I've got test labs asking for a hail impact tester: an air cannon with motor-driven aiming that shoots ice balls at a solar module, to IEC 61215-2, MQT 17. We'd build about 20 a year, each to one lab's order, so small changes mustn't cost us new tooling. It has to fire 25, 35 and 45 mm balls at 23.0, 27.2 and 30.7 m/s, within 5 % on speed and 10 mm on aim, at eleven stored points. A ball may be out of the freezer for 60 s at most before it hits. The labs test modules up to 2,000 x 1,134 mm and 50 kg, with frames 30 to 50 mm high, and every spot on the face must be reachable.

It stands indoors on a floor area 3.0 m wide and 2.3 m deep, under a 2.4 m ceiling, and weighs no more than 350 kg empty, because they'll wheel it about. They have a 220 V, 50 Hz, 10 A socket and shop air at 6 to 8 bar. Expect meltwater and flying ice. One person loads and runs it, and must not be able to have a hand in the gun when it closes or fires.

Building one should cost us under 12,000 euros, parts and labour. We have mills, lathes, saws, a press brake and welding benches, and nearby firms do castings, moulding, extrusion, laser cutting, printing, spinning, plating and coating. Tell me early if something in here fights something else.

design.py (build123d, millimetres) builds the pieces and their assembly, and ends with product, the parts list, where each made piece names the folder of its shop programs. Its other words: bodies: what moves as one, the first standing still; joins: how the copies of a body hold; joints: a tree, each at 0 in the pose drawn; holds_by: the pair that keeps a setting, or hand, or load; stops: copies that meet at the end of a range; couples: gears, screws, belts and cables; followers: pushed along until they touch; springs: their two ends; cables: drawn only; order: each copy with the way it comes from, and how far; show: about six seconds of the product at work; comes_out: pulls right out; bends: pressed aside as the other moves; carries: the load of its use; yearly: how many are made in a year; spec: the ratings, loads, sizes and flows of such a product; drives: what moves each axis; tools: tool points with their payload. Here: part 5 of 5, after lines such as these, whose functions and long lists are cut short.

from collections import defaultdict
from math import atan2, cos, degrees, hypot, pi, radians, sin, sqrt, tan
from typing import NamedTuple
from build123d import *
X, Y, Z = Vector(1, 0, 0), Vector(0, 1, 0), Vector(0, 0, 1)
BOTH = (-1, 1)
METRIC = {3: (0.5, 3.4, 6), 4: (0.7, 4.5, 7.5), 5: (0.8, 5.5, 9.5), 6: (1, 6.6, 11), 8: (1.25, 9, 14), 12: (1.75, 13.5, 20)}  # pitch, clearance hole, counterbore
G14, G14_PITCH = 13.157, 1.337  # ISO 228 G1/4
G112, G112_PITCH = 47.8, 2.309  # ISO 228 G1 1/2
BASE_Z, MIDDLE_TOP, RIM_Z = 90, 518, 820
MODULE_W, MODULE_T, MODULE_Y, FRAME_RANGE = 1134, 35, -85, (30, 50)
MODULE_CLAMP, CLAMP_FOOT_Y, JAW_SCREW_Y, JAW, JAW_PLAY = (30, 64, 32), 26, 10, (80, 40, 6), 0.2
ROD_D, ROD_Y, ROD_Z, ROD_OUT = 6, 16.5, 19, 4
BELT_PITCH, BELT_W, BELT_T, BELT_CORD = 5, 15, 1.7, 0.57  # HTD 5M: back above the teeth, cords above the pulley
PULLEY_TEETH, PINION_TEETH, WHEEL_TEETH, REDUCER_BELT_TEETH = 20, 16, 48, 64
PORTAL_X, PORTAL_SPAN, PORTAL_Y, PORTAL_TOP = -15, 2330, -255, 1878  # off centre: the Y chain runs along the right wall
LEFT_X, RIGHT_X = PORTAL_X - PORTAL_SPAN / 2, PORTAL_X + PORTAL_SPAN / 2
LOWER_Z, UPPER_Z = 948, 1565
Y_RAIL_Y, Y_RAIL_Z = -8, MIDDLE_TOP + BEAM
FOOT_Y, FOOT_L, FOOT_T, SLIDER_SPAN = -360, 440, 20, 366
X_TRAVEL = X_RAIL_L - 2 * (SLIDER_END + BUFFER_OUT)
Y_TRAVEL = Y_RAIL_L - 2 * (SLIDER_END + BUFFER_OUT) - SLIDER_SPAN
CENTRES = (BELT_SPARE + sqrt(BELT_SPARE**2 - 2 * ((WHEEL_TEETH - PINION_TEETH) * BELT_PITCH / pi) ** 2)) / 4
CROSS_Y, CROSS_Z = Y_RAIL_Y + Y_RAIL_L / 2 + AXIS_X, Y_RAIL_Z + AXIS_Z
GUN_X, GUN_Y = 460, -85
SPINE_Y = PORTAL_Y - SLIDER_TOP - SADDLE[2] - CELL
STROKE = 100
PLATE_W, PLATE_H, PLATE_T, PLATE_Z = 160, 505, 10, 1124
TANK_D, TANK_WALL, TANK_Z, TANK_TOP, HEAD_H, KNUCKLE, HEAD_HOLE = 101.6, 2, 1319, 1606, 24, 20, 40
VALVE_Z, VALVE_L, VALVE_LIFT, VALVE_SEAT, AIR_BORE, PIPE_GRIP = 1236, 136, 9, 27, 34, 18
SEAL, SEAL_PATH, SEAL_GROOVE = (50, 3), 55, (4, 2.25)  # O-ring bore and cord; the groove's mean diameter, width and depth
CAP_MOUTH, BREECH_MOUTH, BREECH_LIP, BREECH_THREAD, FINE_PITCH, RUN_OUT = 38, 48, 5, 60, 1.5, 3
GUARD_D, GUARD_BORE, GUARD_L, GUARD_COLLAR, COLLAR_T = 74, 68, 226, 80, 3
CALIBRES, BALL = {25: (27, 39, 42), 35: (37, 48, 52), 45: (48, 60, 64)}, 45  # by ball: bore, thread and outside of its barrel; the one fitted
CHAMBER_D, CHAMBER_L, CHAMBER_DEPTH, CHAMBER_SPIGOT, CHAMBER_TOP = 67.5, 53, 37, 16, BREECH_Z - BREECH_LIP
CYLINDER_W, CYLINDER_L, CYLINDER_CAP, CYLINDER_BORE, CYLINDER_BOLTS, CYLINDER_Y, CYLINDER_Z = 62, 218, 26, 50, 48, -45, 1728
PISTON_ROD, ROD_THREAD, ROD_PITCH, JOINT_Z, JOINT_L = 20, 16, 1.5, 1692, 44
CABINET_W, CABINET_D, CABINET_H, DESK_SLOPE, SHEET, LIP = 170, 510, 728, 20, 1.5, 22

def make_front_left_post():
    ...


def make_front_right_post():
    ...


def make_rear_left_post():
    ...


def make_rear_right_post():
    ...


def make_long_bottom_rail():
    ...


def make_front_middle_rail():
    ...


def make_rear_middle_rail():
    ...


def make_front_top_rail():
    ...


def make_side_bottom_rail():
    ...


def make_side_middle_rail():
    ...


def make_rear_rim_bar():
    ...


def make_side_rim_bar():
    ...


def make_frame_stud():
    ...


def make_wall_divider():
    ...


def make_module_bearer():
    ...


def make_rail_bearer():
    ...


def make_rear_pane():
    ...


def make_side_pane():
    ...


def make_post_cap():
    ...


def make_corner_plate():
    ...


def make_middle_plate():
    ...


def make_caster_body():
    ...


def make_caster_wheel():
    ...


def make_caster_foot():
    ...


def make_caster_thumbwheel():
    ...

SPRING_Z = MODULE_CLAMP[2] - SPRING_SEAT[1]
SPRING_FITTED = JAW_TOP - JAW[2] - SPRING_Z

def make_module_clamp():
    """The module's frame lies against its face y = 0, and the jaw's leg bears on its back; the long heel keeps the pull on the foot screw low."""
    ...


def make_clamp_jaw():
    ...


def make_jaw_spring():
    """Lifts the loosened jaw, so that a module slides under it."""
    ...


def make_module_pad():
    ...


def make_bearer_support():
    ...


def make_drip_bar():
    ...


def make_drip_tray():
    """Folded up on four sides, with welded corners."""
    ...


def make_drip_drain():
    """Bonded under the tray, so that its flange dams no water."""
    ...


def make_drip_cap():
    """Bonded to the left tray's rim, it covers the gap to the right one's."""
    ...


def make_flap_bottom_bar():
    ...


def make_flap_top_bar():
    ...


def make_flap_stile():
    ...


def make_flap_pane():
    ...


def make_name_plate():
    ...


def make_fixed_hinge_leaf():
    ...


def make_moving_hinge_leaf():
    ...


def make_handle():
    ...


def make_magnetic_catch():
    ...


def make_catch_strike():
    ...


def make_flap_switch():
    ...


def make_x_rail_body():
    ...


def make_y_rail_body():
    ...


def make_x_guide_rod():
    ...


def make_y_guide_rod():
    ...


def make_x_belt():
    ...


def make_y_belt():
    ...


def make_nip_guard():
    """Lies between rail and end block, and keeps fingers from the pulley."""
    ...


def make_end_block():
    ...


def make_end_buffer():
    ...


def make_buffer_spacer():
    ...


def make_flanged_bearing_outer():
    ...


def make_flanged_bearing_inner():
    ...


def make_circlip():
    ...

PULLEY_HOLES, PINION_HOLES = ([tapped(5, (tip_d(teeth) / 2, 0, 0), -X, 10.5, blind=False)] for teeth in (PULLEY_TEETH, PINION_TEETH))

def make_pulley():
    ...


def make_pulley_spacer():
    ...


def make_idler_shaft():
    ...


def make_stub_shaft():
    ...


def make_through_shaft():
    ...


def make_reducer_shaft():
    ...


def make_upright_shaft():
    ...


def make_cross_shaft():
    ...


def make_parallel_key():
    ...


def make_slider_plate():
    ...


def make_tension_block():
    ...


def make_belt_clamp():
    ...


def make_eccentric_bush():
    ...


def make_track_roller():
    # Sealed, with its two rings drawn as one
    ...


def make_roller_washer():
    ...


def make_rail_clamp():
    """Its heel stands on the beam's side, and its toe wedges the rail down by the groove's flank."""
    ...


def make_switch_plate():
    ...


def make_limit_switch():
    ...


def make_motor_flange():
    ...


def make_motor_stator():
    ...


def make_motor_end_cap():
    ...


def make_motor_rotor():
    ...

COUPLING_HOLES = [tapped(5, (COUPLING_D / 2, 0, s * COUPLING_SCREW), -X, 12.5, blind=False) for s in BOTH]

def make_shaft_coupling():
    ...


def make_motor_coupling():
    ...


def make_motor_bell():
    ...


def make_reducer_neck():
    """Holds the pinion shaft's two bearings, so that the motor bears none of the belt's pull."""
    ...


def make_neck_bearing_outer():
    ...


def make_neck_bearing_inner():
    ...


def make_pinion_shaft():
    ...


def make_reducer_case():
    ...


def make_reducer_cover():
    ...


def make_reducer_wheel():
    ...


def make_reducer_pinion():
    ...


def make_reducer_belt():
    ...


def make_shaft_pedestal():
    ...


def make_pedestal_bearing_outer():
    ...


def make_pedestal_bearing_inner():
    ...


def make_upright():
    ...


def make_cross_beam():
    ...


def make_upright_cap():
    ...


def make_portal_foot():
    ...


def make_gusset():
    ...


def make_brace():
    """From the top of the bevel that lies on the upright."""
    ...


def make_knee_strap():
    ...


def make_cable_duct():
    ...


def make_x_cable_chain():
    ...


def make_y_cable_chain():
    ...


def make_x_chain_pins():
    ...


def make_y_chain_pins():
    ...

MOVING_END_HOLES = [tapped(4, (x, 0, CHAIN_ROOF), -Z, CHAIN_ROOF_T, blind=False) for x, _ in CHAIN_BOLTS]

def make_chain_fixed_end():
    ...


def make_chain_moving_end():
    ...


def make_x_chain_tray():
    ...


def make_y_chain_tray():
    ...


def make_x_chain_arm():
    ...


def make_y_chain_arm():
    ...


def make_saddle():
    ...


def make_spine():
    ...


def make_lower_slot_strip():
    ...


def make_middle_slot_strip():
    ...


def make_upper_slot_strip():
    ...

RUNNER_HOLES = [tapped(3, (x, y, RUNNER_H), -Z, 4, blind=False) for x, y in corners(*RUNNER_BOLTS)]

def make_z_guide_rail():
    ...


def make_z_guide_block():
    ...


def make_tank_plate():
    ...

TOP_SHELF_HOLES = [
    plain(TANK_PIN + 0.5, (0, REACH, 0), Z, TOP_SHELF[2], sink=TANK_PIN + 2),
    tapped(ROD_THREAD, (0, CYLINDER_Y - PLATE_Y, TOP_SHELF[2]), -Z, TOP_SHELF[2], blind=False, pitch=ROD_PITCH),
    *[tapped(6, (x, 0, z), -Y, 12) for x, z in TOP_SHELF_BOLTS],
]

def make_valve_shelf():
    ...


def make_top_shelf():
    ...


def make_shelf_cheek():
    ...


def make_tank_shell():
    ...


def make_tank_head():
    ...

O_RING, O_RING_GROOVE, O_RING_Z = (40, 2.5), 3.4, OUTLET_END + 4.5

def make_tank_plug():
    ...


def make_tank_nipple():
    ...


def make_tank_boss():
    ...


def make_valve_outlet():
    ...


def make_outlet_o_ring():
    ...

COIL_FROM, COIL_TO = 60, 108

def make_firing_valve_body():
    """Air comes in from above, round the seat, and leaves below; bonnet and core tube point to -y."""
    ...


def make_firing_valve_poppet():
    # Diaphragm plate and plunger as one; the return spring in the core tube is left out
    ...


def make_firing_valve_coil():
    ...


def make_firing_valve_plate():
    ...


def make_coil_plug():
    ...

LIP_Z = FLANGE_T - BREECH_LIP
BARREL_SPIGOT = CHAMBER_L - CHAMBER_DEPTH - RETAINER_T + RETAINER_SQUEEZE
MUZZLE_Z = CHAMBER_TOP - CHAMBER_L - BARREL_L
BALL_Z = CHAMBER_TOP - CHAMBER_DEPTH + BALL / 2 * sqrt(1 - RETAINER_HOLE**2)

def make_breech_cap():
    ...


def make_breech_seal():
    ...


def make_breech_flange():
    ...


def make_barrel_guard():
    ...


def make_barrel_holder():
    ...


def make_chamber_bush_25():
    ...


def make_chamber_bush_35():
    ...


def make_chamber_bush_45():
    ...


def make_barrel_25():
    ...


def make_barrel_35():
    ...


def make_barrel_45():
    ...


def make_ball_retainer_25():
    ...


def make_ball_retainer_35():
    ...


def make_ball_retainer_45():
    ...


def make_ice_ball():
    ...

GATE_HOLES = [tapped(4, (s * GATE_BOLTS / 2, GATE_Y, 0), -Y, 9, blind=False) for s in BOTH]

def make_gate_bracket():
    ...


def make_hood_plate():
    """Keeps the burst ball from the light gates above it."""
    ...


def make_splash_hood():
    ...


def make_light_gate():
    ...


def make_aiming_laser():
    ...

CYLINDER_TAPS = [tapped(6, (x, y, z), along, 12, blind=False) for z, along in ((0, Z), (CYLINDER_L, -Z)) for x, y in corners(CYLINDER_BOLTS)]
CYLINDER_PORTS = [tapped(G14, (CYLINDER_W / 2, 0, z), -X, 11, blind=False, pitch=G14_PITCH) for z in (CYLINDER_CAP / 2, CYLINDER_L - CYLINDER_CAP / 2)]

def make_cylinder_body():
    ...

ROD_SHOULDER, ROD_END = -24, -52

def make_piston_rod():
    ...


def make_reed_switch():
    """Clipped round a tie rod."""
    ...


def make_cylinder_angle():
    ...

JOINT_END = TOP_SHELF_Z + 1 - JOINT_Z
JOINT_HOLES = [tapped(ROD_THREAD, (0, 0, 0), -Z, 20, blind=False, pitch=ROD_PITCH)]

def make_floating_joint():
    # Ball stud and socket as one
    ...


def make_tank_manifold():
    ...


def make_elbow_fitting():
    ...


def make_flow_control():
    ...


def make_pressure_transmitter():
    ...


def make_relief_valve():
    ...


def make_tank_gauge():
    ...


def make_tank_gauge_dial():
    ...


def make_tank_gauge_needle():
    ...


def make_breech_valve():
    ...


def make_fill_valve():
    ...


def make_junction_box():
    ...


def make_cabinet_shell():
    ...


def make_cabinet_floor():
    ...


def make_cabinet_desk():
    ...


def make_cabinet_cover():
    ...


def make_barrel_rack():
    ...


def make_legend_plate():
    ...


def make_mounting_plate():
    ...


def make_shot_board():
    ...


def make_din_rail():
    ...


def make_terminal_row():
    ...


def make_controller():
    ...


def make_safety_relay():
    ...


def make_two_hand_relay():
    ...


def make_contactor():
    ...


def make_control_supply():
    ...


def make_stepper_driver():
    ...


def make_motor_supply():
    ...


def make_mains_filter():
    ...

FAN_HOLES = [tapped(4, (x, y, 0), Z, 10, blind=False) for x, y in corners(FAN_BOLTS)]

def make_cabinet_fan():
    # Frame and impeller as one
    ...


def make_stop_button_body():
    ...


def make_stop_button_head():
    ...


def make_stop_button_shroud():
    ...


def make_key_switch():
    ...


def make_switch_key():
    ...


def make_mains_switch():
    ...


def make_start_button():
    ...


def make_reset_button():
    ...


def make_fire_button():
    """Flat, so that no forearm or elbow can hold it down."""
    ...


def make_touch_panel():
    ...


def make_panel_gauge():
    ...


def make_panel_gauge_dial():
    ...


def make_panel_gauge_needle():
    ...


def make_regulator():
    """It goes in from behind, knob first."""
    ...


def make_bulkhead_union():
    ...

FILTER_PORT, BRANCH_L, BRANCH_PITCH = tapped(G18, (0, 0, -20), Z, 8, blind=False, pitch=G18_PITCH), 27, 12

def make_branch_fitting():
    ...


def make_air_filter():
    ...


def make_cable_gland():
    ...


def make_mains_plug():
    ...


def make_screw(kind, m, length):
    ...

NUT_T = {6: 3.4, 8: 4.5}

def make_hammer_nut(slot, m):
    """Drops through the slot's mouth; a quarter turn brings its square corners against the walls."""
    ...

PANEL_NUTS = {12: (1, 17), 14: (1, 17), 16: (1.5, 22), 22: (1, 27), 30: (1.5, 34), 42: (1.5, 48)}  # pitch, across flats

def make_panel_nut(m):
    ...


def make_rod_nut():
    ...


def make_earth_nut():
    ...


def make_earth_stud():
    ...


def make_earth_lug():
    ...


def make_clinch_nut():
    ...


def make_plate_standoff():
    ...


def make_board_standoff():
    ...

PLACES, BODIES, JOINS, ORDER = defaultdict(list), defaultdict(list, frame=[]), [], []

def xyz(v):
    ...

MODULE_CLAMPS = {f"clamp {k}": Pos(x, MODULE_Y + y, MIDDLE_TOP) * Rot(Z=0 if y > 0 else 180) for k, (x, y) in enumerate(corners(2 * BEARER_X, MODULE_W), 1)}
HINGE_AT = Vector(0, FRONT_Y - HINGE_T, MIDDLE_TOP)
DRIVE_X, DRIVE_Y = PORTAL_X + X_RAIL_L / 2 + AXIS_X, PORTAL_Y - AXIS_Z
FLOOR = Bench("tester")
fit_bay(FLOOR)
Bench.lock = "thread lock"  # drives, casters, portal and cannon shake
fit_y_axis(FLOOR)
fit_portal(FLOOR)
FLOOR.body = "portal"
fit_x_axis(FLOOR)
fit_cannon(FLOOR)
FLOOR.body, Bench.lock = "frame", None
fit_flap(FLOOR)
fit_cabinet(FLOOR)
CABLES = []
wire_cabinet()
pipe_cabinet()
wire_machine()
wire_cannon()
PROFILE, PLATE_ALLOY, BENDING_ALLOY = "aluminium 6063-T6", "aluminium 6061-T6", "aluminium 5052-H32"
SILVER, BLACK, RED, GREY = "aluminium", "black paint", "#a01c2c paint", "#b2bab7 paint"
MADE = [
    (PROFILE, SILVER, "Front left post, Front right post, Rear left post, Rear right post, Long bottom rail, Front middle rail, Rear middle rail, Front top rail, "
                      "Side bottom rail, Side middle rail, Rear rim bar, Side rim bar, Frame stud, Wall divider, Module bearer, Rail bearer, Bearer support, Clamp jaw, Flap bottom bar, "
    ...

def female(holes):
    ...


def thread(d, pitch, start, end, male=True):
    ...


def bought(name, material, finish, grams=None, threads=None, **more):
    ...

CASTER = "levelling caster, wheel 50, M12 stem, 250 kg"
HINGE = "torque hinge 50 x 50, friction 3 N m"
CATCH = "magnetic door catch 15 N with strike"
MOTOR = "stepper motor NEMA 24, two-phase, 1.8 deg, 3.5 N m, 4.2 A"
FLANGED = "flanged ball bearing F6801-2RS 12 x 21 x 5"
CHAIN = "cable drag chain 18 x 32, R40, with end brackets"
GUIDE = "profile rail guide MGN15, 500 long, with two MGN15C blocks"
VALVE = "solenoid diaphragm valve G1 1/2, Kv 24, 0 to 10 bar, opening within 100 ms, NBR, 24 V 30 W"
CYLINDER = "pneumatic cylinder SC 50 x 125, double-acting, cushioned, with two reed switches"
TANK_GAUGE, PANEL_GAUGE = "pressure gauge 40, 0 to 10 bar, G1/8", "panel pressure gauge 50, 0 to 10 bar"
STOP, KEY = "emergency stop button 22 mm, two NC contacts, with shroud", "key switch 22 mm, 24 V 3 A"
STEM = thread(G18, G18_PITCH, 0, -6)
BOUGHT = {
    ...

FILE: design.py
    "Caster foot": bought(CASTER, "steel", "black rubber", 190),
    "Caster thumbwheel": bought(CASTER, "PA6", "#c0281e plastic", 20),
    "Fixed hinge leaf": bought(HINGE, "zinc", "#e2e5e4 paint"),
    "Moving hinge leaf": bought(HINGE, "zinc", "#e2e5e4 paint"),
    "Handle": bought("bow handle, 93 centres", "PA6-GF30", "black plastic"),
    "Magnetic catch": bought(CATCH, "PA6", "black plastic", 45),
    "Catch strike": bought(CATCH, "steel", "zinc steel"),
    "Flap switch": bought("inductive safety switch 24 V, two outputs", "PBT-GF30", "yellow plastic", 70),
    "X guide rod": bought("hardened chromed shaft 6 h6 x 2188", "hardened shaft steel", "chrome"),
    "Y guide rod": bought("hardened chromed shaft 6 h6 x 1728", "hardened shaft steel", "chrome"),
    "X belt": bought("toothed belt HTD 5M, 15 wide, polyurethane with steel cords", "TPU", "#3c4442 plastic", 280),
    "Y belt": bought("toothed belt HTD 5M, 15 wide, polyurethane with steel cords", "TPU", "#3c4442 plastic", 220),
    "Reducer belt": bought("toothed belt HTD 320-5M, 15 wide", "rubber CR", "black rubber", 18),
    "Pulley": bought("toothed pulley HTD 5M, 20 teeth, bore 12", PLATE_ALLOY, SILVER, threads=female(PULLEY_HOLES)),
    "Reducer wheel": bought("toothed pulley HTD 5M, 48 teeth, bore 12 with keyway", PLATE_ALLOY, SILVER),
    "Reducer pinion": bought("toothed pulley HTD 5M, 16 teeth, two flanges, bore 10", "steel C45", "steel", threads=female(PINION_HOLES)),
    "Parallel key": bought("parallel key DIN 6885 A 4 x 4 x 12", "steel C45", "steel"),
    "Flanged bearing outer": bought(FLANGED, "bearing steel 100Cr6", "steel", 5),
    "Flanged bearing inner": bought(FLANGED, "bearing steel 100Cr6", "steel", 2),
    "Pedestal bearing outer": {"bought": "BEARING 6901"},
    "Pedestal bearing inner": {"bought": "BEARING 6901"},
    "Neck bearing outer": {"bought": "BEARING 6804"},
    "Neck bearing inner": {"bought": "BEARING 6804"},
    "Circlip": bought("circlip DIN 471 12 x 1", "spring steel", "blackened steel", flexible=True),
    "Track roller": bought("U-groove track roller SG15 5 x 17 x 8", "bearing steel 100Cr6", "steel", 10),
    "Buffer spacer": bought("flanged spacer sleeve 3.2 x 6 x 7", "steel", "zinc steel"),
    "Roller washer": bought("washer DIN 9021 M5", "steel", "zinc steel"),
    "Limit switch": bought("inductive home and limit switch 24 V, flat, flush type, 8 mm range on all metals", "PBT-GF30", "#a01c2c plastic", 20),
    "Motor stator": bought(MOTOR, "electrical steel M400-50A", BLACK, 860),
    "Motor flange": bought(MOTOR, "aluminium A380", SILVER, 95),
    "Motor end cap": bought(MOTOR, "aluminium A380", SILVER, 85),
    "Motor rotor": bought(MOTOR, "steel", "steel", 460),
    "Shaft coupling": bought("jaw coupling 32 x 33, bores 12 and 12, 12 N m", PLATE_ALLOY, RED, threads=female(COUPLING_HOLES)),
    "Motor coupling": bought("jaw coupling 32 x 33, bores 12 and 10, 12 N m", PLATE_ALLOY, RED, threads=female(COUPLING_HOLES)),
    "X cable chain": bought(CHAIN, "PA6-GF30", "#25282a plastic"),
    "Y cable chain": bought(CHAIN, "PA6-GF30", "#25282a plastic"),
    "X chain pins": bought(CHAIN, "acetal (POM)", "#e6d714 plastic"),
    "Y chain pins": bought(CHAIN, "acetal (POM)", "#e6d714 plastic"),
    "Chain fixed end": bought(CHAIN, "PA6-GF30", "#25282a plastic"),
    "Chain moving end": bought(CHAIN, "PA6-GF30", "#25282a plastic", threads=female(MOVING_END_HOLES)),
    **{f"{name} slot strip": bought("slot cover strip 8, cut to length", "PVC", "black plastic", flexible=True) for name in ("Lower", "Middle", "Upper")},
    "Z guide rail": bought(GUIDE, "bearing steel 100Cr6", "steel", 530),
    "Z guide block": bought(GUIDE, "bearing steel 100Cr6", "steel", 59, female(RUNNER_HOLES)),
    "Outlet O ring": {"bought": f"ORING {O_RING[0]}x{O_RING[1]}", "material": "rubber NBR"},
    "Breech seal": {"bought": f"ORING {SEAL[0]}x{SEAL[1]}", "material": "rubber NBR"},
    "Ice ball": bought("ice ball 45, IEC 61215-2", "ice", "white plastic", 43.9, prop=True),
    "Firing valve body": bought(VALVE, "brass CW617N", "brass", 2100, [t for s in BOTH for t in thread(G112, G112_PITCH, s * VALVE_L / 2, s * (VALVE_L / 2 - PIPE_GRIP - 4), False)]),
    "Firing valve poppet": bought(VALVE, "stainless steel 430", "steel", 90),
    "Firing valve coil": bought(VALVE, "steel", BLACK, 420),
    "Firing valve plate": bought(VALVE, BENDING_ALLOY, "#4696dc paint"),
    "Coil plug": bought(VALVE, "PA6", "white plastic"),
    "Cylinder body": bought(CYLINDER, PROFILE, "#dde2df paint", 1150, female(CYLINDER_TAPS + CYLINDER_PORTS)),
    "Piston rod": bought(CYLINDER, "steel C45", "chrome", 580, thread(ROD_THREAD, ROD_PITCH, ROD_SHOULDER, ROD_END)),
    "Reed switch": bought(CYLINDER, "PA6", "#dc463c plastic"),
    "Floating joint": bought("floating joint M16 x 1.5", "steel", "#324664 paint", 260, female(JOINT_HOLES) + thread(ROD_THREAD, ROD_PITCH, -JOINT_L, JOINT_END)),
    "Rod nut": {"bought": "ISO4035 M16x1.5"},
    "Flow control": bought("one-way flow control, G1/4 for 6 mm tube", "brass C360", "chrome", 34, thread(G14, G14_PITCH, 0, -6)),
    "Elbow fitting": bought("push-in elbow G1/8 for 6 mm tube", "brass C360", "chrome", 14, STEM),
    "Pressure transmitter": bought("pressure transmitter 0 to 10 bar, 24 V, 4 to 20 mA, G1/8", "stainless steel 304", "stainless steel", 60, STEM),
    "Relief valve": bought("safety relief valve 7 bar, G1/8", "brass C360", "blackened steel", 40, STEM),
    "Tank gauge": bought(TANK_GAUGE, "steel", "dark grey paint", 50, STEM),
    "Tank gauge dial": bought(TANK_GAUGE, BENDING_ALLOY, "white paint"),
    "Tank gauge needle": bought(TANK_GAUGE, "ABS", "black plastic"),
    "Breech valve": bought("solenoid valve 5/2, spring return, 24 V 3 W, 6 mm push-in ports, with pilot check block and silencers", PLATE_ALLOY, SILVER, 190),
    "Fill valve": bought("solenoid valve 3/2, vents when off, 24 V 3 W, 6 mm push-in ports", PLATE_ALLOY, SILVER, 170),
    "Junction box": bought("sensor junction box with M8 sockets, 24 V 4 A", "PBT-GF30", "black plastic", 140),
    "Light gate": bought("fork light barrier 80 mm, 24 V, 10 us, IP67", "zinc", BLACK, 110, female(GATE_HOLES)),
    "Aiming laser": bought("laser pointer module M12, class 2, 24 V", "brass C360", "chrome", 25, thread(12, 1, 0, -30)),
    "DIN rail": bought("top-hat rail 35 x 7.5 x 360", "steel", "zinc steel"),
    "Terminal row": bought("terminal blocks 2.5 mm2 with earth terminals and end stop, DIN rail clip", "PA6 V0", "grey plastic", 130),
    "Controller": bought("programmable controller 24 V 10 W, two pulse outputs, RS-485, DIN rail clip", "PC-ABS V0", "dark grey plastic", 520),
    "Safety relay": bought("safety relay 24 V 2 W, two channels, monitored reset, signal contact, DIN rail clip", "PA6 V0", "yellow plastic", 190),
    "Two hand relay": bought("two-hand control relay 24 V 2 W, ISO 13851 type IIIC, DIN rail clip", "PA6 V0", "yellow plastic", 190),
    "Contactor": bought("contactor 9 A with mirror contact, coil 24 V 3 W, DIN rail clip", "PA6 V0", "white plastic", 420),
    "Control supply": bought("power supply 220 V to 24 V 3.2 A, DIN rail clip", BENDING_ALLOY, SILVER, 510),
    "Mains switch": bought("mains switch with circuit breaker 6 A, two-pole, 250 V, 22 mm", "PA6 V0", "#a5231e plastic", 70, thread(22, 1, 0, -16)),
    "Stepper driver": bought("stepper driver DM860, 48 V, 7.2 A peak", PROFILE, BLACK, 570),
    "Motor supply": bought("power supply 220 V to 48 V 7.3 A", BENDING_ALLOY, SILVER, 760),
    "Mains filter": bought("mains filter 250 V 6 A", "steel", "zinc steel", 150),
    "Cabinet fan": bought("fan 80 x 25, 24 V 2 W", "PBT-GF30", "black plastic", 80, female(FAN_HOLES)),
    "Stop button body": bought(STOP, "PA6", "black plastic", 45, thread(22, 1, 0, -16)),
    "Stop button head": bought(STOP, "PA6", "#a5231e plastic"),
    "Stop button shroud": bought(STOP, "PA6", "#ebc80a plastic"),
    "Key switch": bought(KEY, "PA6", "black plastic", 55, thread(22, 1, 0, -16)),
    "Switch key": bought(KEY, "brass C360", "chrome"),
    "Start button": bought("push button 22 mm, green, 24 V", "PA6", "#1e8c78 plastic", 35, thread(22, 1, 0, -16)),
    "Reset button": bought("push button 22 mm, white, 24 V", "PA6", "white plastic", 35, thread(22, 1, 0, -16)),
    "Fire button": bought("push button 22 mm, flat metal head, NO and NC contact, 24 V", "stainless steel 304", "stainless steel", 35, thread(22, 1, 0, -16)),
    "Touch panel": bought("touch panel 4.3 inch, 24 V 5 W, snap-in", "PC-ABS V0", "dark grey plastic", 250),
    "Panel gauge": bought(PANEL_GAUGE, "steel", "chrome", 90, thread(42, 1.5, 0, -24)),
    "Panel gauge dial": bought(PANEL_GAUGE, BENDING_ALLOY, "white paint"),
    "Panel gauge needle": bought(PANEL_GAUGE, "ABS", "black plastic"),
    "Regulator": bought("pressure regulator, relieving, 0.5 to 8 bar, 6 mm push-in ports", "aluminium A380", "black plastic", 200, thread(30, 1.5, -SHEET, 8)),
    "Bulkhead union": bought("push-in bulkhead union for 6 mm tube, M14", "brass C360", "chrome", 25, thread(14, 1, 0, -20)),
    "Air filter": bought("air filter with shut-off valve and inlet coupler, 10 bar", "aluminium A380", SILVER, 280, thread(14, 1, 0, -20) + female([FILTER_PORT])),
    "Branch fitting": bought("push-in Y fitting G1/8 for two 6 mm tubes", "PBT-GF30", "black plastic", 16, STEM),
    "Cable gland": {"bought": "GLAND M16", "finish": "black plastic"},
    "Mains plug": bought("mains plug with earth pin, 250 V 10 A", "PVC", "black plastic", 45),
    "Earth stud": {"bought": "STUD M5x12"},
    "Earth nut": {"bought": "ISO4032 M5"},
    "Earth lug": bought("ring terminal M5 for the earth wire", "copper", "zinc steel"),
    "Clinch nut": {"bought": "CLINCH M4"},
    "Plate standoff": {"bought": "STANDOFF M4x12"},
    "Board standoff": {"bought": "STANDOFF M3x10"},
    **{f"Panel nut M{m}": bought(f"panel nut M{m} x {pitch}", "brass C360", "chrome", threads=thread(m, pitch, 0, 5, False)) for m, (pitch, _) in PANEL_NUTS.items()},
    **{f"Hammer nut {slot} M{m}": bought(f"hammer nut M{m} for slot {slot}", "steel", "zinc steel", threads=thread(m, METRIC[m][0], 1.2, -NUT_T[slot], False))
       for slot, m in ((6, 5), (8, 3), (8, 4), (8, 5), (8, 6))},
}
SCREW_STANDARD = {"Cap": "ISO4762", "Button": "ISO7380", "Countersunk": "ISO10642", "Set": "ISO4026"}
SCREWS = {name: {"bought": f"{SCREW_STANDARD[name.split()[0]]} {name.split()[2].rstrip(',')}"} for name in PLACES if " screw M" in name}
PIECES = {name: {"folder": name.lower().replace(" ", "_"), "material": material, "finish": finish} for material, finish, names in MADE for name in names.split(", ")}
PIECES["Top shelf"]["threads"] = female([h for h in TOP_SHELF_HOLES if h.pitch])
PIECES["Breech flange"]["threads"] = thread(BREECH_THREAD, FINE_PITCH, COLLAR_T, LIP_Z - RUN_OUT, False)
for size, (_, screw_d, _) in CALIBRES.items():
    PIECES[f"Barrel {size}"]["threads"] = thread(screw_d, FINE_PITCH, RUN_OUT, BARREL_SPIGOT)
    PIECES[f"Chamber bush {size}"]["threads"] = thread(BREECH_THREAD, FINE_PITCH, RUN_OUT - CHAMBER_SPIGOT, 0) + thread(screw_d, FINE_PITCH, -CHAMBER_L, -CHAMBER_DEPTH - RUN_OUT, False)


def copies(name, piece):
    return [place * piece for place in PLACES[name]]


def slide(name, on, moves, at, axis, low, high, **more):
    return {"name": name, "type": "slide", "on": on, "moves": moves, "at": xyz(at), "axis": xyz(axis), "range": [low, high], **more}


def spins(body, on, at, axis):
    return {"name": body, "type": "hinge", "on": on, "moves": body, "at": xyz(at), "axis": xyz(axis)}


Y_RANGE = Y_RAIL_Y - Y_TRAVEL / 2 - FOOT_Y, Y_RAIL_Y + Y_TRAVEL / 2 - FOOT_Y
X_RANGE = PORTAL_X - X_TRAVEL / 2 - GUN_X, PORTAL_X + X_TRAVEL / 2 - GUN_X
SHOT = BALL_Z - BALL / 2 - MIDDLE_TOP - MODULE_T
JAW_RANGE, JAW_PITCH = (FRAME_RANGE[0] - MODULE_T, FRAME_RANGE[1] + 1 - MODULE_T), METRIC[8][0]
JAW_TURNS = [360 * z / JAW_PITCH for z in (JAW_RANGE[0], SPRING_Z)]
JAW_AXES = {name: (spot * Pos(0, JAW_SCREW_Y, SPRING_Z)).position for name, spot in MODULE_CLAMPS.items()}
TURN_PER_MM = 360 / (PULLEY_TEETH * BELT_PITCH)
BORE_AT = Vector(GUN_X, SPINE_Y + GUN_Y)
FIRE = [{"move": {"Z breech": -STROKE}, "seconds": 0.7}, {"move": {"firing valve": VALVE_LIFT, "shot": SHOT}, "seconds": 0.2},
        {"move": {"firing valve": 0, "shot": 0}, "seconds": 0.1},
        {"move": {"Z breech": 0}, "seconds": 0.7}]

if __name__ == "__main__":
    assembly = Compound(children=[
        *copies("Side middle rail", make_side_middle_rail()),  # Side middle rail
        *copies("Wall divider", make_wall_divider()),  # Wall divider
        *copies("Side pane", make_side_pane()),  # Side pane
        *copies("Side rim bar", make_side_rim_bar()),  # Side rim bar
        *copies("Frame stud", make_frame_stud()),  # Frame stud
        *copies("Side bottom rail", make_side_bottom_rail()),  # Side bottom rail
        *copies("Front left post", make_front_left_post()),  # Front left post
        *copies("Post cap", make_post_cap()),  # Post cap
        *copies("Rear left post", make_rear_left_post()),  # Rear left post
        *copies("Front middle rail", make_front_middle_rail()),  # Front middle rail
        *copies("Long bottom rail", make_long_bottom_rail()),  # Long bottom rail
        *copies("Rear middle rail", make_rear_middle_rail()),  # Rear middle rail
        *copies("Rear pane", make_rear_pane()),  # Rear pane
        *copies("Rear rim bar", make_rear_rim_bar()),  # Rear rim bar
        *copies("Front top rail", make_front_top_rail()),  # Front top rail
        *copies("Front right post", make_front_right_post()),  # Front right post
        *copies("Rear right post", make_rear_right_post()),  # Rear right post
        *copies("Drip bar", make_drip_bar()),  # Drip bar
        *copies("Drip tray", make_drip_tray()),  # Drip tray
        *copies("Drip drain", make_drip_drain()),  # Drip drain
        *copies("Drip cap", make_drip_cap()),  # Drip cap
        *copies("Module bearer", make_module_bearer()),  # Module bearer
        *copies("Corner plate", make_corner_plate()),  # Corner plate
        *copies("Caster body", make_caster_body()),  # Caster body
        *copies("Caster wheel", make_caster_wheel()),  # Caster wheel
        *copies("Caster foot", make_caster_foot()),  # Caster foot
        *copies("Caster thumbwheel", make_caster_thumbwheel()),  # Caster thumbwheel
        *copies("Middle plate", make_middle_plate()),  # Middle plate
        *copies("Module clamp", make_module_clamp()),  # Module clamp
        *copies("Jaw spring", make_jaw_spring()),  # Jaw spring
        *copies("Clamp jaw", make_clamp_jaw()),  # Clamp jaw
        *copies("Module pad", make_module_pad()),  # Module pad
        *copies("Cross shaft", make_cross_shaft()),  # Cross shaft
        *copies("Shaft pedestal", make_shaft_pedestal()),  # Shaft pedestal
        *copies("Pedestal bearing outer", make_pedestal_bearing_outer()),  # Pedestal bearing outer
        *copies("Pedestal bearing inner", make_pedestal_bearing_inner()),  # Pedestal bearing inner
        *copies("Shaft coupling", make_shaft_coupling()),  # Shaft coupling
        *copies("Y rail body", make_y_rail_body()),  # Y rail body
        *copies("Y guide rod", make_y_guide_rod()),  # Y guide rod
        *copies("Slider plate", make_slider_plate()),  # Slider plate
        *copies("Eccentric bush", make_eccentric_bush()),  # Eccentric bush
        *copies("Roller washer", make_roller_washer()),  # Roller washer
        *copies("Track roller", make_track_roller()),  # Track roller
        *copies("Tension block", make_tension_block()),  # Tension block
        *copies("Nip guard", make_nip_guard()),  # Nip guard
        *copies("End block", make_end_block()),  # End block
        *copies("Pulley", make_pulley()),  # Pulley
        *copies("Pulley spacer", make_pulley_spacer()),  # Pulley spacer
        *copies("Flanged bearing outer", make_flanged_bearing_outer()),  # Flanged bearing outer
        *copies("Flanged bearing inner", make_flanged_bearing_inner()),  # Flanged bearing inner
        *copies("Stub shaft", make_stub_shaft()),  # Stub shaft
        *copies("Circlip", make_circlip()),  # Circlip
        *copies("End buffer", make_end_buffer()),  # End buffer
        *copies("Buffer spacer", make_buffer_spacer()),  # Buffer spacer
        *copies("Idler shaft", make_idler_shaft()),  # Idler shaft
        *copies("Y belt", make_y_belt()),  # Y belt
        *copies("Belt clamp", make_belt_clamp()),  # Belt clamp
        *copies("Rail bearer", make_rail_bearer()),  # Rail bearer
        *copies("Rail clamp", make_rail_clamp()),  # Rail clamp
        *copies("Bearer support", make_bearer_support()),  # Bearer support
        *copies("Reducer shaft", make_reducer_shaft()),  # Reducer shaft
        *copies("Switch plate", make_switch_plate()),  # Switch plate
        *copies("Limit switch", make_limit_switch()),  # Limit switch
        *copies("Reducer case", make_reducer_case()),  # Reducer case
        *copies("Parallel key", make_parallel_key()),  # Parallel key
        *copies("Reducer wheel", make_reducer_wheel()),  # Reducer wheel
        *copies("Reducer neck", make_reducer_neck()),  # Reducer neck
        *copies("Pinion shaft", make_pinion_shaft()),  # Pinion shaft
        *copies("Neck bearing outer", make_neck_bearing_outer()),  # Neck bearing outer
        *copies("Neck bearing inner", make_neck_bearing_inner()),  # Neck bearing inner
        *copies("Reducer pinion", make_reducer_pinion()),  # Reducer pinion
        *copies("Reducer belt", make_reducer_belt()),  # Reducer belt
        *copies("Reducer cover", make_reducer_cover()),  # Reducer cover
        *copies("Motor stator", make_motor_stator()),  # Motor stator
        *copies("Motor flange", make_motor_flange()),  # Motor flange
        *copies("Motor end cap", make_motor_end_cap()),  # Motor end cap
        *copies("Motor rotor", make_motor_rotor()),  # Motor rotor
        *copies("Cross beam", make_cross_beam()),  # Cross beam
        *copies("Upright", make_upright()),  # Upright
        *copies("Upright cap", make_upright_cap()),  # Upright cap
        *copies("Brace", make_brace()),  # Brace
        *copies("Portal foot", make_portal_foot()),  # Portal foot
        *copies("Gusset", make_gusset()),  # Gusset
        *copies("Knee strap", make_knee_strap()),  # Knee strap
        *copies("Cable duct", make_cable_duct()),  # Cable duct
        *copies("Y chain arm", make_y_chain_arm()),  # Y chain arm
        *copies("Chain moving end", make_chain_moving_end()),  # Chain moving end
        *copies("Y chain tray", make_y_chain_tray()),  # Y chain tray
        *copies("Y cable chain", make_y_cable_chain()),  # Y cable chain
        *copies("Y chain pins", make_y_chain_pins()),  # Y chain pins
        *copies("Chain fixed end", make_chain_fixed_end()),  # Chain fixed end
        *copies("X rail body", make_x_rail_body()),  # X rail body
        *copies("X guide rod", make_x_guide_rod()),  # X guide rod
        *copies("X belt", make_x_belt()),  # X belt
        *copies("Upright shaft", make_upright_shaft()),  # Upright shaft
        *copies("Through shaft", make_through_shaft()),  # Through shaft
        *copies("Motor bell", make_motor_bell()),  # Motor bell
        *copies("Motor coupling", make_motor_coupling()),  # Motor coupling
        *copies("Spine", make_spine()),  # Spine
        *copies("Lower slot strip", make_lower_slot_strip()),  # Lower slot strip
        *copies("Middle slot strip", make_middle_slot_strip()),  # Middle slot strip
        *copies("Upper slot strip", make_upper_slot_strip()),  # Upper slot strip
        *copies("Barrel holder", make_barrel_holder()),  # Barrel holder
        *copies("Barrel guard", make_barrel_guard()),  # Barrel guard
        *copies("Breech flange", make_breech_flange()),  # Breech flange
        *copies("Breech seal", make_breech_seal()),  # Breech seal
        *copies("Gate bracket", make_gate_bracket()),  # Gate bracket
        *copies("Light gate", make_light_gate()),  # Light gate
        *copies("Aiming laser", make_aiming_laser()),  # Aiming laser
        *copies("Hood plate", make_hood_plate()),  # Hood plate
        *copies("Splash hood", make_splash_hood()),  # Splash hood
        *copies("Chamber bush 45", make_chamber_bush_45()),  # Chamber bush 45
        *copies("Ball retainer 45", make_ball_retainer_45()),  # Ball retainer 45
        *copies("Barrel 45", make_barrel_45()),  # Barrel 45
        *copies("Ice ball", make_ice_ball()),  # Ice ball
        *copies("Z guide rail", make_z_guide_rail()),  # Z guide rail
        *copies("Tank shell", make_tank_shell()),  # Tank shell
        *copies("Tank boss", make_tank_boss()),  # Tank boss
        *copies("Tank head", make_tank_head()),  # Tank head
        *copies("Tank nipple", make_tank_nipple()),  # Tank nipple
        *copies("Tank plug", make_tank_plug()),  # Tank plug
        *copies("Valve shelf", make_valve_shelf()),  # Valve shelf
        *copies("Shelf cheek", make_shelf_cheek()),  # Shelf cheek
        *copies("Valve outlet", make_valve_outlet()),  # Valve outlet
        *copies("Outlet O ring", make_outlet_o_ring()),  # Outlet O ring
        *copies("Breech cap", make_breech_cap()),  # Breech cap
        *copies("Firing valve body", make_firing_valve_body()),  # Firing valve body
        *copies("Firing valve coil", make_firing_valve_coil()),  # Firing valve coil
        *copies("Firing valve poppet", make_firing_valve_poppet()),  # Firing valve poppet
        *copies("Firing valve plate", make_firing_valve_plate()),  # Firing valve plate
        *copies("Coil plug", make_coil_plug()),  # Coil plug
        *copies("Tank gauge", make_tank_gauge()),  # Tank gauge
        *copies("Tank gauge dial", make_tank_gauge_dial()),  # Tank gauge dial
        *copies("Tank gauge needle", make_tank_gauge_needle()),  # Tank gauge needle
        *copies("Elbow fitting", make_elbow_fitting()),  # Elbow fitting
        *copies("Top shelf", make_top_shelf()),  # Top shelf
        *copies("Tank plate", make_tank_plate()),  # Tank plate
        *copies("Z guide block", make_z_guide_block()),  # Z guide block
        *copies("Rod nut", make_rod_nut()),  # Rod nut
        *copies("Floating joint", make_floating_joint()),  # Floating joint
        *copies("Cylinder body", make_cylinder_body()),  # Cylinder body
        *copies("Piston rod", make_piston_rod()),  # Piston rod
        *copies("Reed switch", make_reed_switch()),  # Reed switch
        *copies("Cylinder angle", make_cylinder_angle()),  # Cylinder angle
        *copies("Flow control", make_flow_control()),  # Flow control
        *copies("Tank manifold", make_tank_manifold()),  # Tank manifold
        *copies("Pressure transmitter", make_pressure_transmitter()),  # Pressure transmitter
        *copies("Relief valve", make_relief_valve()),  # Relief valve
        *copies("Breech valve", make_breech_valve()),  # Breech valve
        *copies("X chain arm", make_x_chain_arm()),  # X chain arm
        *copies("Junction box", make_junction_box()),  # Junction box
        *copies("Saddle", make_saddle()),  # Saddle
        *copies("X chain tray", make_x_chain_tray()),  # X chain tray
        *copies("X cable chain", make_x_cable_chain()),  # X cable chain
        *copies("X chain pins", make_x_chain_pins()),  # X chain pins
        *copies("Flap bottom bar", make_flap_bottom_bar()),  # Flap bottom bar
        *copies("Flap stile", make_flap_stile()),  # Flap stile
        *copies("Flap pane", make_flap_pane()),  # Flap pane
        *copies("Flap top bar", make_flap_top_bar()),  # Flap top bar
        *copies("Name plate", make_name_plate()),  # Name plate
        *copies("Handle", make_handle()),  # Handle
        *copies("Catch strike", make_catch_strike()),  # Catch strike
        *copies("Magnetic catch", make_magnetic_catch()),  # Magnetic catch
        *copies("Flap switch", make_flap_switch()),  # Flap switch
        *copies("Fixed hinge leaf", make_fixed_hinge_leaf()),  # Fixed hinge leaf
        *copies("Moving hinge leaf", make_moving_hinge_leaf()),  # Moving hinge leaf
        *copies("Cabinet shell", make_cabinet_shell()),  # Cabinet shell
        *copies("Cabinet floor", make_cabinet_floor()),  # Cabinet floor
        *copies("Cabinet desk", make_cabinet_desk()),  # Cabinet desk
        *copies("Barrel rack", make_barrel_rack()),  # Barrel rack
        *copies("Plate standoff", make_plate_standoff()),  # Plate standoff
        *copies("Clinch nut", make_clinch_nut()),  # Clinch nut
        *copies("Earth stud", make_earth_stud()),  # Earth stud
        *copies("Earth lug", make_earth_lug()),  # Earth lug
        *copies("Earth nut", make_earth_nut()),  # Earth nut
        *copies("Stop button body", make_stop_button_body()),  # Stop button body
        *copies("Stop button head", make_stop_button_head()),  # Stop button head
        *copies("Stop button shroud", make_stop_button_shroud()),  # Stop button shroud
        *copies("Key switch", make_key_switch()),  # Key switch
        *copies("Switch key", make_switch_key()),  # Switch key
        *copies("Panel gauge", make_panel_gauge()),  # Panel gauge
        *copies("Panel gauge dial", make_panel_gauge_dial()),  # Panel gauge dial
        *copies("Panel gauge needle", make_panel_gauge_needle()),  # Panel gauge needle
        *copies("Regulator", make_regulator()),  # Regulator
        *copies("Legend plate", make_legend_plate()),  # Legend plate
        *copies("Start button", make_start_button()),  # Start button
        *copies("Reset button", make_reset_button()),  # Reset button
        *copies("Fire button", make_fire_button()),  # Fire button
        *copies("Touch panel", make_touch_panel()),  # Touch panel
        *copies("Cable gland", make_cable_gland()),  # Cable gland
        *copies("Bulkhead union", make_bulkhead_union()),  # Bulkhead union
        *copies("Mains switch", make_mains_switch()),  # Mains switch
        *copies("Air filter", make_air_filter()),  # Air filter
        *copies("Branch fitting", make_branch_fitting()),  # Branch fitting
        *copies("Mounting plate", make_mounting_plate()),  # Mounting plate
        *copies("Board standoff", make_board_standoff()),  # Board standoff
        *copies("DIN rail", make_din_rail()),  # DIN rail
        *copies("Terminal row", make_terminal_row()),  # Terminal row
        *copies("Controller", make_controller()),  # Controller
        *copies("Safety relay", make_safety_relay()),  # Safety relay
        *copies("Contactor", make_contactor()),  # Contactor
        *copies("Control supply", make_control_supply()),  # Control supply
        *copies("Two hand relay", make_two_hand_relay()),  # Two hand relay
        *copies("Stepper driver", make_stepper_driver()),  # Stepper driver
        *copies("Motor supply", make_motor_supply()),  # Motor supply
        *copies("Mains filter", make_mains_filter()),  # Mains filter
        *copies("Fill valve", make_fill_valve()),  # Fill valve
        *copies("Shot board", make_shot_board()),  # Shot board
        *copies("Cabinet fan", make_cabinet_fan()),  # Cabinet fan
        *copies("Cabinet cover", make_cabinet_cover()),  # Cabinet cover
        *copies("Chamber bush 25", make_chamber_bush_25()),  # Chamber bush 25
        *copies("Ball retainer 25", make_ball_retainer_25()),  # Ball retainer 25
        *copies("Barrel 25", make_barrel_25()),  # Barrel 25
        *copies("Chamber bush 35", make_chamber_bush_35()),  # Chamber bush 35
        *copies("Ball retainer 35", make_ball_retainer_35()),  # Ball retainer 35
        *copies("Barrel 35", make_barrel_35()),  # Barrel 35
        *copies("Mains plug", make_mains_plug()),  # Mains plug
        *copies("Button screw M3x10", make_screw("Button", 3, 10)),  # Button screw M3x10
        *copies("Button screw M3x10, thread lock", make_screw("Button", 3, 10)),  # Button screw M3x10, thread lock
        *copies("Button screw M3x12, thread lock", make_screw("Button", 3, 12)),  # Button screw M3x12, thread lock
        *copies("Button screw M4x8", make_screw("Button", 4, 8)),  # Button screw M4x8
        *copies("Button screw M4x12, nylon patch", make_screw("Button", 4, 12)),  # Button screw M4x12, nylon patch
        *copies("Button screw M4x12, thread lock", make_screw("Button", 4, 12)),  # Button screw M4x12, thread lock
        *copies("Button screw M5x20, thread lock", make_screw("Button", 5, 20)),  # Button screw M5x20, thread lock
        *copies("Button screw M6x10", make_screw("Button", 6, 10)),  # Button screw M6x10
        *copies("Button screw M6x12, thread lock", make_screw("Button", 6, 12)),  # Button screw M6x12, thread lock
        *copies("Button screw M6x16, thread lock", make_screw("Button", 6, 16)),  # Button screw M6x16, thread lock
        *copies("Button screw M8x45", make_screw("Button", 8, 45)),  # Button screw M8x45
        *copies("Cap screw M3x10, thread lock", make_screw("Cap", 3, 10)),  # Cap screw M3x10, thread lock
        *copies("Cap screw M3x12, thread lock", make_screw("Cap", 3, 12)),  # Cap screw M3x12, thread lock
        *copies("Cap screw M3x16, thread lock", make_screw("Cap", 3, 16)),  # Cap screw M3x16, thread lock
        *copies("Cap screw M4x12, thread lock", make_screw("Cap", 4, 12)),  # Cap screw M4x12, thread lock
        *copies("Cap screw M4x16", make_screw("Cap", 4, 16)),  # Cap screw M4x16
        *copies("Cap screw M4x16, thread lock", make_screw("Cap", 4, 16)),  # Cap screw M4x16, thread lock
        *copies("Cap screw M4x35, thread lock", make_screw("Cap", 4, 35)),  # Cap screw M4x35, thread lock
        *copies("Cap screw M4x50, thread lock", make_screw("Cap", 4, 50)),  # Cap screw M4x50, thread lock
        *copies("Cap screw M4x60, thread lock", make_screw("Cap", 4, 60)),  # Cap screw M4x60, thread lock
        *copies("Cap screw M5x16, thread lock", make_screw("Cap", 5, 16)),  # Cap screw M5x16, thread lock
        *copies("Cap screw M5x20, thread lock", make_screw("Cap", 5, 20)),  # Cap screw M5x20, thread lock
        *copies("Cap screw M5x30", make_screw("Cap", 5, 30)),  # Cap screw M5x30
        *copies("Cap screw M5x30, thread lock", make_screw("Cap", 5, 30)),  # Cap screw M5x30, thread lock
        *copies("Cap screw M6x12, thread lock", make_screw("Cap", 6, 12)),  # Cap screw M6x12, thread lock
        *copies("Cap screw M6x16", make_screw("Cap", 6, 16)),  # Cap screw M6x16
        *copies("Cap screw M6x16, thread lock", make_screw("Cap", 6, 16)),  # Cap screw M6x16, thread lock
        *copies("Cap screw M6x20, thread lock", make_screw("Cap", 6, 20)),  # Cap screw M6x20, thread lock
        *copies("Cap screw M6x30", make_screw("Cap", 6, 30)),  # Cap screw M6x30
        *copies("Cap screw M6x30, thread lock", make_screw("Cap", 6, 30)),  # Cap screw M6x30, thread lock
        *copies("Cap screw M6x35, thread lock", make_screw("Cap", 6, 35)),  # Cap screw M6x35, thread lock
        *copies("Cap screw M6x55", make_screw("Cap", 6, 55)),  # Cap screw M6x55
        *copies("Cap screw M8x25", make_screw("Cap", 8, 25)),  # Cap screw M8x25
        *copies("Cap screw M8x25, thread lock", make_screw("Cap", 8, 25)),  # Cap screw M8x25, thread lock
        *copies("Cap screw M8x40", make_screw("Cap", 8, 40)),  # Cap screw M8x40
        *copies("Cap screw M8x45, thread lock", make_screw("Cap", 8, 45)),  # Cap screw M8x45, thread lock
        *copies("Cap screw M8x70", make_screw("Cap", 8, 70)),  # Cap screw M8x70
        *copies("Countersunk screw M4x8, thread lock", make_screw("Countersunk", 4, 8)),  # Countersunk screw M4x8, thread lock
        *copies("Countersunk screw M4x12, thread lock", make_screw("Countersunk", 4, 12)),  # Countersunk screw M4x12, thread lock
        *copies("Countersunk screw M5x10", make_screw("Countersunk", 5, 10)),  # Countersunk screw M5x10
        *copies("Countersunk screw M5x12", make_screw("Countersunk", 5, 12)),  # Countersunk screw M5x12
        *copies("Countersunk screw M5x20, thread lock", make_screw("Countersunk", 5, 20)),  # Countersunk screw M5x20, thread lock
        *copies("Countersunk screw M6x20, thread lock", make_screw("Countersunk", 6, 20)),  # Countersunk screw M6x20, thread lock
        *copies("Hammer nut 6 M5", make_hammer_nut(6, 5)),  # Hammer nut 6 M5
        *copies("Hammer nut 8 M3", make_hammer_nut(8, 3)),  # Hammer nut 8 M3
        *copies("Hammer nut 8 M4", make_hammer_nut(8, 4)),  # Hammer nut 8 M4
        *copies("Hammer nut 8 M5", make_hammer_nut(8, 5)),  # Hammer nut 8 M5
        *copies("Hammer nut 8 M6", make_hammer_nut(8, 6)),  # Hammer nut 8 M6
        *copies("Panel nut M12", make_panel_nut(12)),  # Panel nut M12
        *copies("Panel nut M14", make_panel_nut(14)),  # Panel nut M14
        *copies("Panel nut M16", make_panel_nut(16)),  # Panel nut M16
        *copies("Panel nut M22", make_panel_nut(22)),  # Panel nut M22
        *copies("Panel nut M30", make_panel_nut(30)),  # Panel nut M30
        *copies("Panel nut M42", make_panel_nut(42)),  # Panel nut M42
        *copies("Set screw M5x5, thread lock", make_screw("Set", 5, 5)),  # Set screw M5x5, thread lock
        *copies("Set screw M5x8, thread lock", make_screw("Set", 5, 8)),  # Set screw M5x8, thread lock

        *copies("Set screw M5x16, thread lock", make_screw("Set", 5, 16)),  # Set screw M5x16, thread lock
    ])

product = {
    "name": "Hail impact tester gantry",
    "yearly": 20,
    "pieces": PIECES | BOUGHT | SCREWS,
    "bodies": BODIES,
    "joins": JOINS,
    "joints": [
        slide("Y portal", "frame", "portal", (PORTAL_X, FOOT_Y, Y_RAIL_Z + ROD_Z), Y, *Y_RANGE),
        slide("X carriage", "portal", "carriage", (GUN_X, PORTAL_Y - ROD_Z, (LOWER_Z + UPPER_Z) / 2), X, *X_RANGE),
        slide("Z breech", "carriage", "breech", (GUN_X, SPINE_Y + CYLINDER_Y, CYLINDER_Z), Z, -STROKE, 0),
        {"name": "flap", "type": "hinge", "on": "frame", "moves": "flap", "at": xyz(HINGE_AT), "axis": xyz(X), "range": [0, 180],
         "holds_by": ["Moving hinge leaf-1", "Fixed hinge leaf-1"]},  # 12 N m of friction against 10.7 N m of weight; with the magnets it opens at 83 N
        slide("firing valve", "breech", "poppet", BORE_AT + Z * VALVE_Z - Y * COIL_FROM, -Y, 0, VALVE_LIFT, holds_by="load"),  # its spring shuts it and its coil opens it
        slide("shot", "carriage", "ball", BORE_AT + Z * BALL_Z, -Z, 0, SHOT, holds_by="load", after={"Z breech": -STROKE}),  # the air drives the ball, and the module ends its flight
        *[spins(f"{name} screw", "frame", at, Z) | {"type": "screw", "pitch": JAW_PITCH, "range": JAW_TURNS, "comes_out": True} for name, at in JAW_AXES.items()],
        *[slide(f"{name} jaw", "frame", f"{name} jaw", at, Z, *JAW_RANGE) for name, at in JAW_AXES.items()],
        spins("Y drive shaft", "frame", (PORTAL_X, CROSS_Y, CROSS_Z), -X),
        spins("Y rotor", "frame", (RIGHT_X, CROSS_Y, CROSS_Z + CENTRES), -X),
        spins("left rail idler", "frame", (LEFT_X, 2 * Y_RAIL_Y - CROSS_Y, CROSS_Z), -X),
        spins("right rail idler", "frame", (RIGHT_X, 2 * Y_RAIL_Y - CROSS_Y, CROSS_Z), -X),
        spins("X drive shaft", "portal", (DRIVE_X, DRIVE_Y, UPPER_Z), Z),
        spins("lower rail idler", "portal", (2 * PORTAL_X - DRIVE_X, DRIVE_Y, LOWER_Z), Z),
        spins("upper rail idler", "portal", (2 * PORTAL_X - DRIVE_X, DRIVE_Y, UPPER_Z), Z),
    ],
    "couples": [
        {"follows": "Y drive shaft", "drive": "Y portal", "ratio": TURN_PER_MM, "between": ["Pulley-3", "Belt clamp-4"], "belt": "Y belt-2"},
        {"follows": "Y rotor", "drive": "Y drive shaft", "ratio": WHEEL_TEETH / PINION_TEETH, "between": ["Reducer pinion-1", "Reducer wheel-1"], "belt": "Reducer belt-1"},
        {"follows": "left rail idler", "drive": "Y drive shaft", "between": ["Pulley-2", "Pulley-1"], "belt": "Y belt-1"},
        {"follows": "right rail idler", "drive": "Y drive shaft", "between": ["Pulley-4", "Pulley-3"], "belt": "Y belt-2"},
        {"follows": "X drive shaft", "drive": "X carriage", "ratio": TURN_PER_MM, "between": ["Pulley-7", "Belt clamp-7"], "belt": "X belt-2"},
        {"follows": "lower rail idler", "drive": "X drive shaft", "between": ["Pulley-6", "Pulley-5"], "belt": "X belt-1"},
        {"follows": "upper rail idler", "drive": "X drive shaft", "between": ["Pulley-8", "Pulley-7"], "belt": "X belt-2"},
    ],
    "stops": [
        {"joint": "Y portal", "at": Y_RANGE[0], "between": ["Belt clamp-3", "End buffer-4"]},
        {"joint": "Y portal", "at": Y_RANGE[1], "between": ["Belt clamp-4", "End buffer-3"]},
        {"joint": "X carriage", "at": X_RANGE[0], "between": ["Belt clamp-8", "End buffer-8"]},
        {"joint": "X carriage", "at": X_RANGE[1], "between": ["Belt clamp-7", "End buffer-7"]},
        {"joint": "Z breech", "at": -STROKE, "between": ["Breech cap-1", "Breech flange-1"]},
        {"joint": "Z breech", "at": 0, "between": ["Piston rod-1", "Cylinder body-1"]},
        {"joint": "flap", "at": 0, "between": ["Catch strike-1", "Magnetic catch-1"]},
        {"joint": "flap", "at": 180, "between": ["Moving hinge leaf-1", "Fixed hinge leaf-1"]},
        *[{"joint": "firing valve", "at": at, "between": ["Firing valve poppet-1", "Firing valve body-1"]} for at in (0, VALVE_LIFT)],
    ],
    "followers": [{"joint": f"{name} jaw", "between": [f"Clamp jaw-{k}", f"Button screw M8x45-{k}"], "toward": 1} for k, name in enumerate(JAW_AXES, 1)],
    "springs": [{"copy": f"Jaw spring-{k}", "from": ["frame", xyz(at)], "to": [f"{name} jaw", xyz(at + Z * SPRING_FITTED)]} for k, (name, at) in enumerate(JAW_AXES.items(), 1)],
    "bends": [["Breech seal-1", "Breech cap-1"], [f"Ball retainer {BALL}-1", "Ice ball-1"]],
    # The motors give 2.2 N m running and 3.5 at rest, on pulleys of 100 mm a turn; Y through 3:1. The cylinder is rated at 6 bar, drawing in.
    "drives": [
        {"joint": "Y portal", "by": ["Motor stator-1", "Motor rotor-1"], "rated": 390, "peak": 620, "speed": 150},
        {"joint": "X carriage", "by": ["Motor stator-2", "Motor rotor-2"], "rated": 130, "peak": 210, "speed": 250},
        {"joint": "Z breech", "by": ["Cylinder body-1", "Piston rod-1"], "rated": 980, "peak": 1170, "speed": 80},
    ],
    "tools": [{"on": f"Barrel {BALL}-1", "at": xyz(BORE_AT + Z * MUZZLE_Z), "payload_kg": 0.044}],
    # Supply rails
    #   220 V, 2.5 A: plug, cord, terminal row, mains switch with breaker, filter; shell and cover each have an earth stud.
    #     The leads are drawn as one cable for each pair or bundle of cores
    #   48 V, 7.3 A: motor supply, behind the contactor; it feeds the two stepper drivers.
    #   24 V, 3.2 A: control supply, ahead of the contactor; controller, touch panel, safety relay, fan, shot board and sensors.
    #   24 V safe, 1.7 A: through the safety relay; it feeds the fill valve and the two-hand relay.
    #   24 V armed, 1.5 A: from the safe rail through the two-hand relay; it feeds the contactor's coil, the breech valve and the firing valve.
    # Loads and inputs
    #   X and Y motor, 4.2 A a phase: a driver each, 4 x 1 mm2 shielded cable; X through the Y chain and the duct.
    #   Firing valve 1.25 A, breech valve 0.13 A, laser, two light gates, two reed switches, pressure transmitter:
    #     shot board, by the signal cable through both chains, and a lead each from the junction box.
    #   Fill valve 0.13 A: shot board. Fan: terminal row. Start button, touch panel: controller.
    #   Two limit switches an axis: controller inputs, through the front gland.
    #   Flap switch, stop button and key switch: in series on both channels of the safety relay, which drops the contactor and the valves;
    #     the fill valve then vents the tank, and the breech rises. Only the reset button, through the contactor's mirror contact, closes it again.
    #     Its signal contact tells the controller, which ends the move and homes both axes at the next start; the shot board reads both rails and clears its outputs.
    #   Two fire buttons: two-hand relay. The axes run, the breech closes and the gun fires only while both are held; letting go of one stops the axes and raises the breech.
    #     The shot board reports the armed rail to the controller, which homes both axes before the next move.
    "cables": CABLES,
    "order": ORDER + FLOOR.steps,
    "show": [
        {"move": {"flap": 120}, "seconds": 0.6}, {"move": {"flap": 0}, "seconds": 0.6},
        {"move": {"X carriage": -750, "Y portal": 650}, "seconds": 1.4}, *FIRE,
        {"move": {"X carriage": 0, "Y portal": 0}, "seconds": 1.4},
    ],
    "carries": [{"on": ["Module bearer-1", "Module bearer-2"], "newtons": 500}],
    "spec": {
        "grams": 308000,
        "volts": 220,
        "watts": 450,
        "loads": [{"in": "Tank shell-1", "bar": 7}],
        "flows": [{"of": "air", "bar": 7, "in": xyz(BORE_AT + Z * (TANK_Z - 5)), "out": xyz(BORE_AT + Z * PLATE_Z),
                   "open": {"firing valve": VALVE_LIFT}, "shut": {"firing valve": 0}}],
    },
}
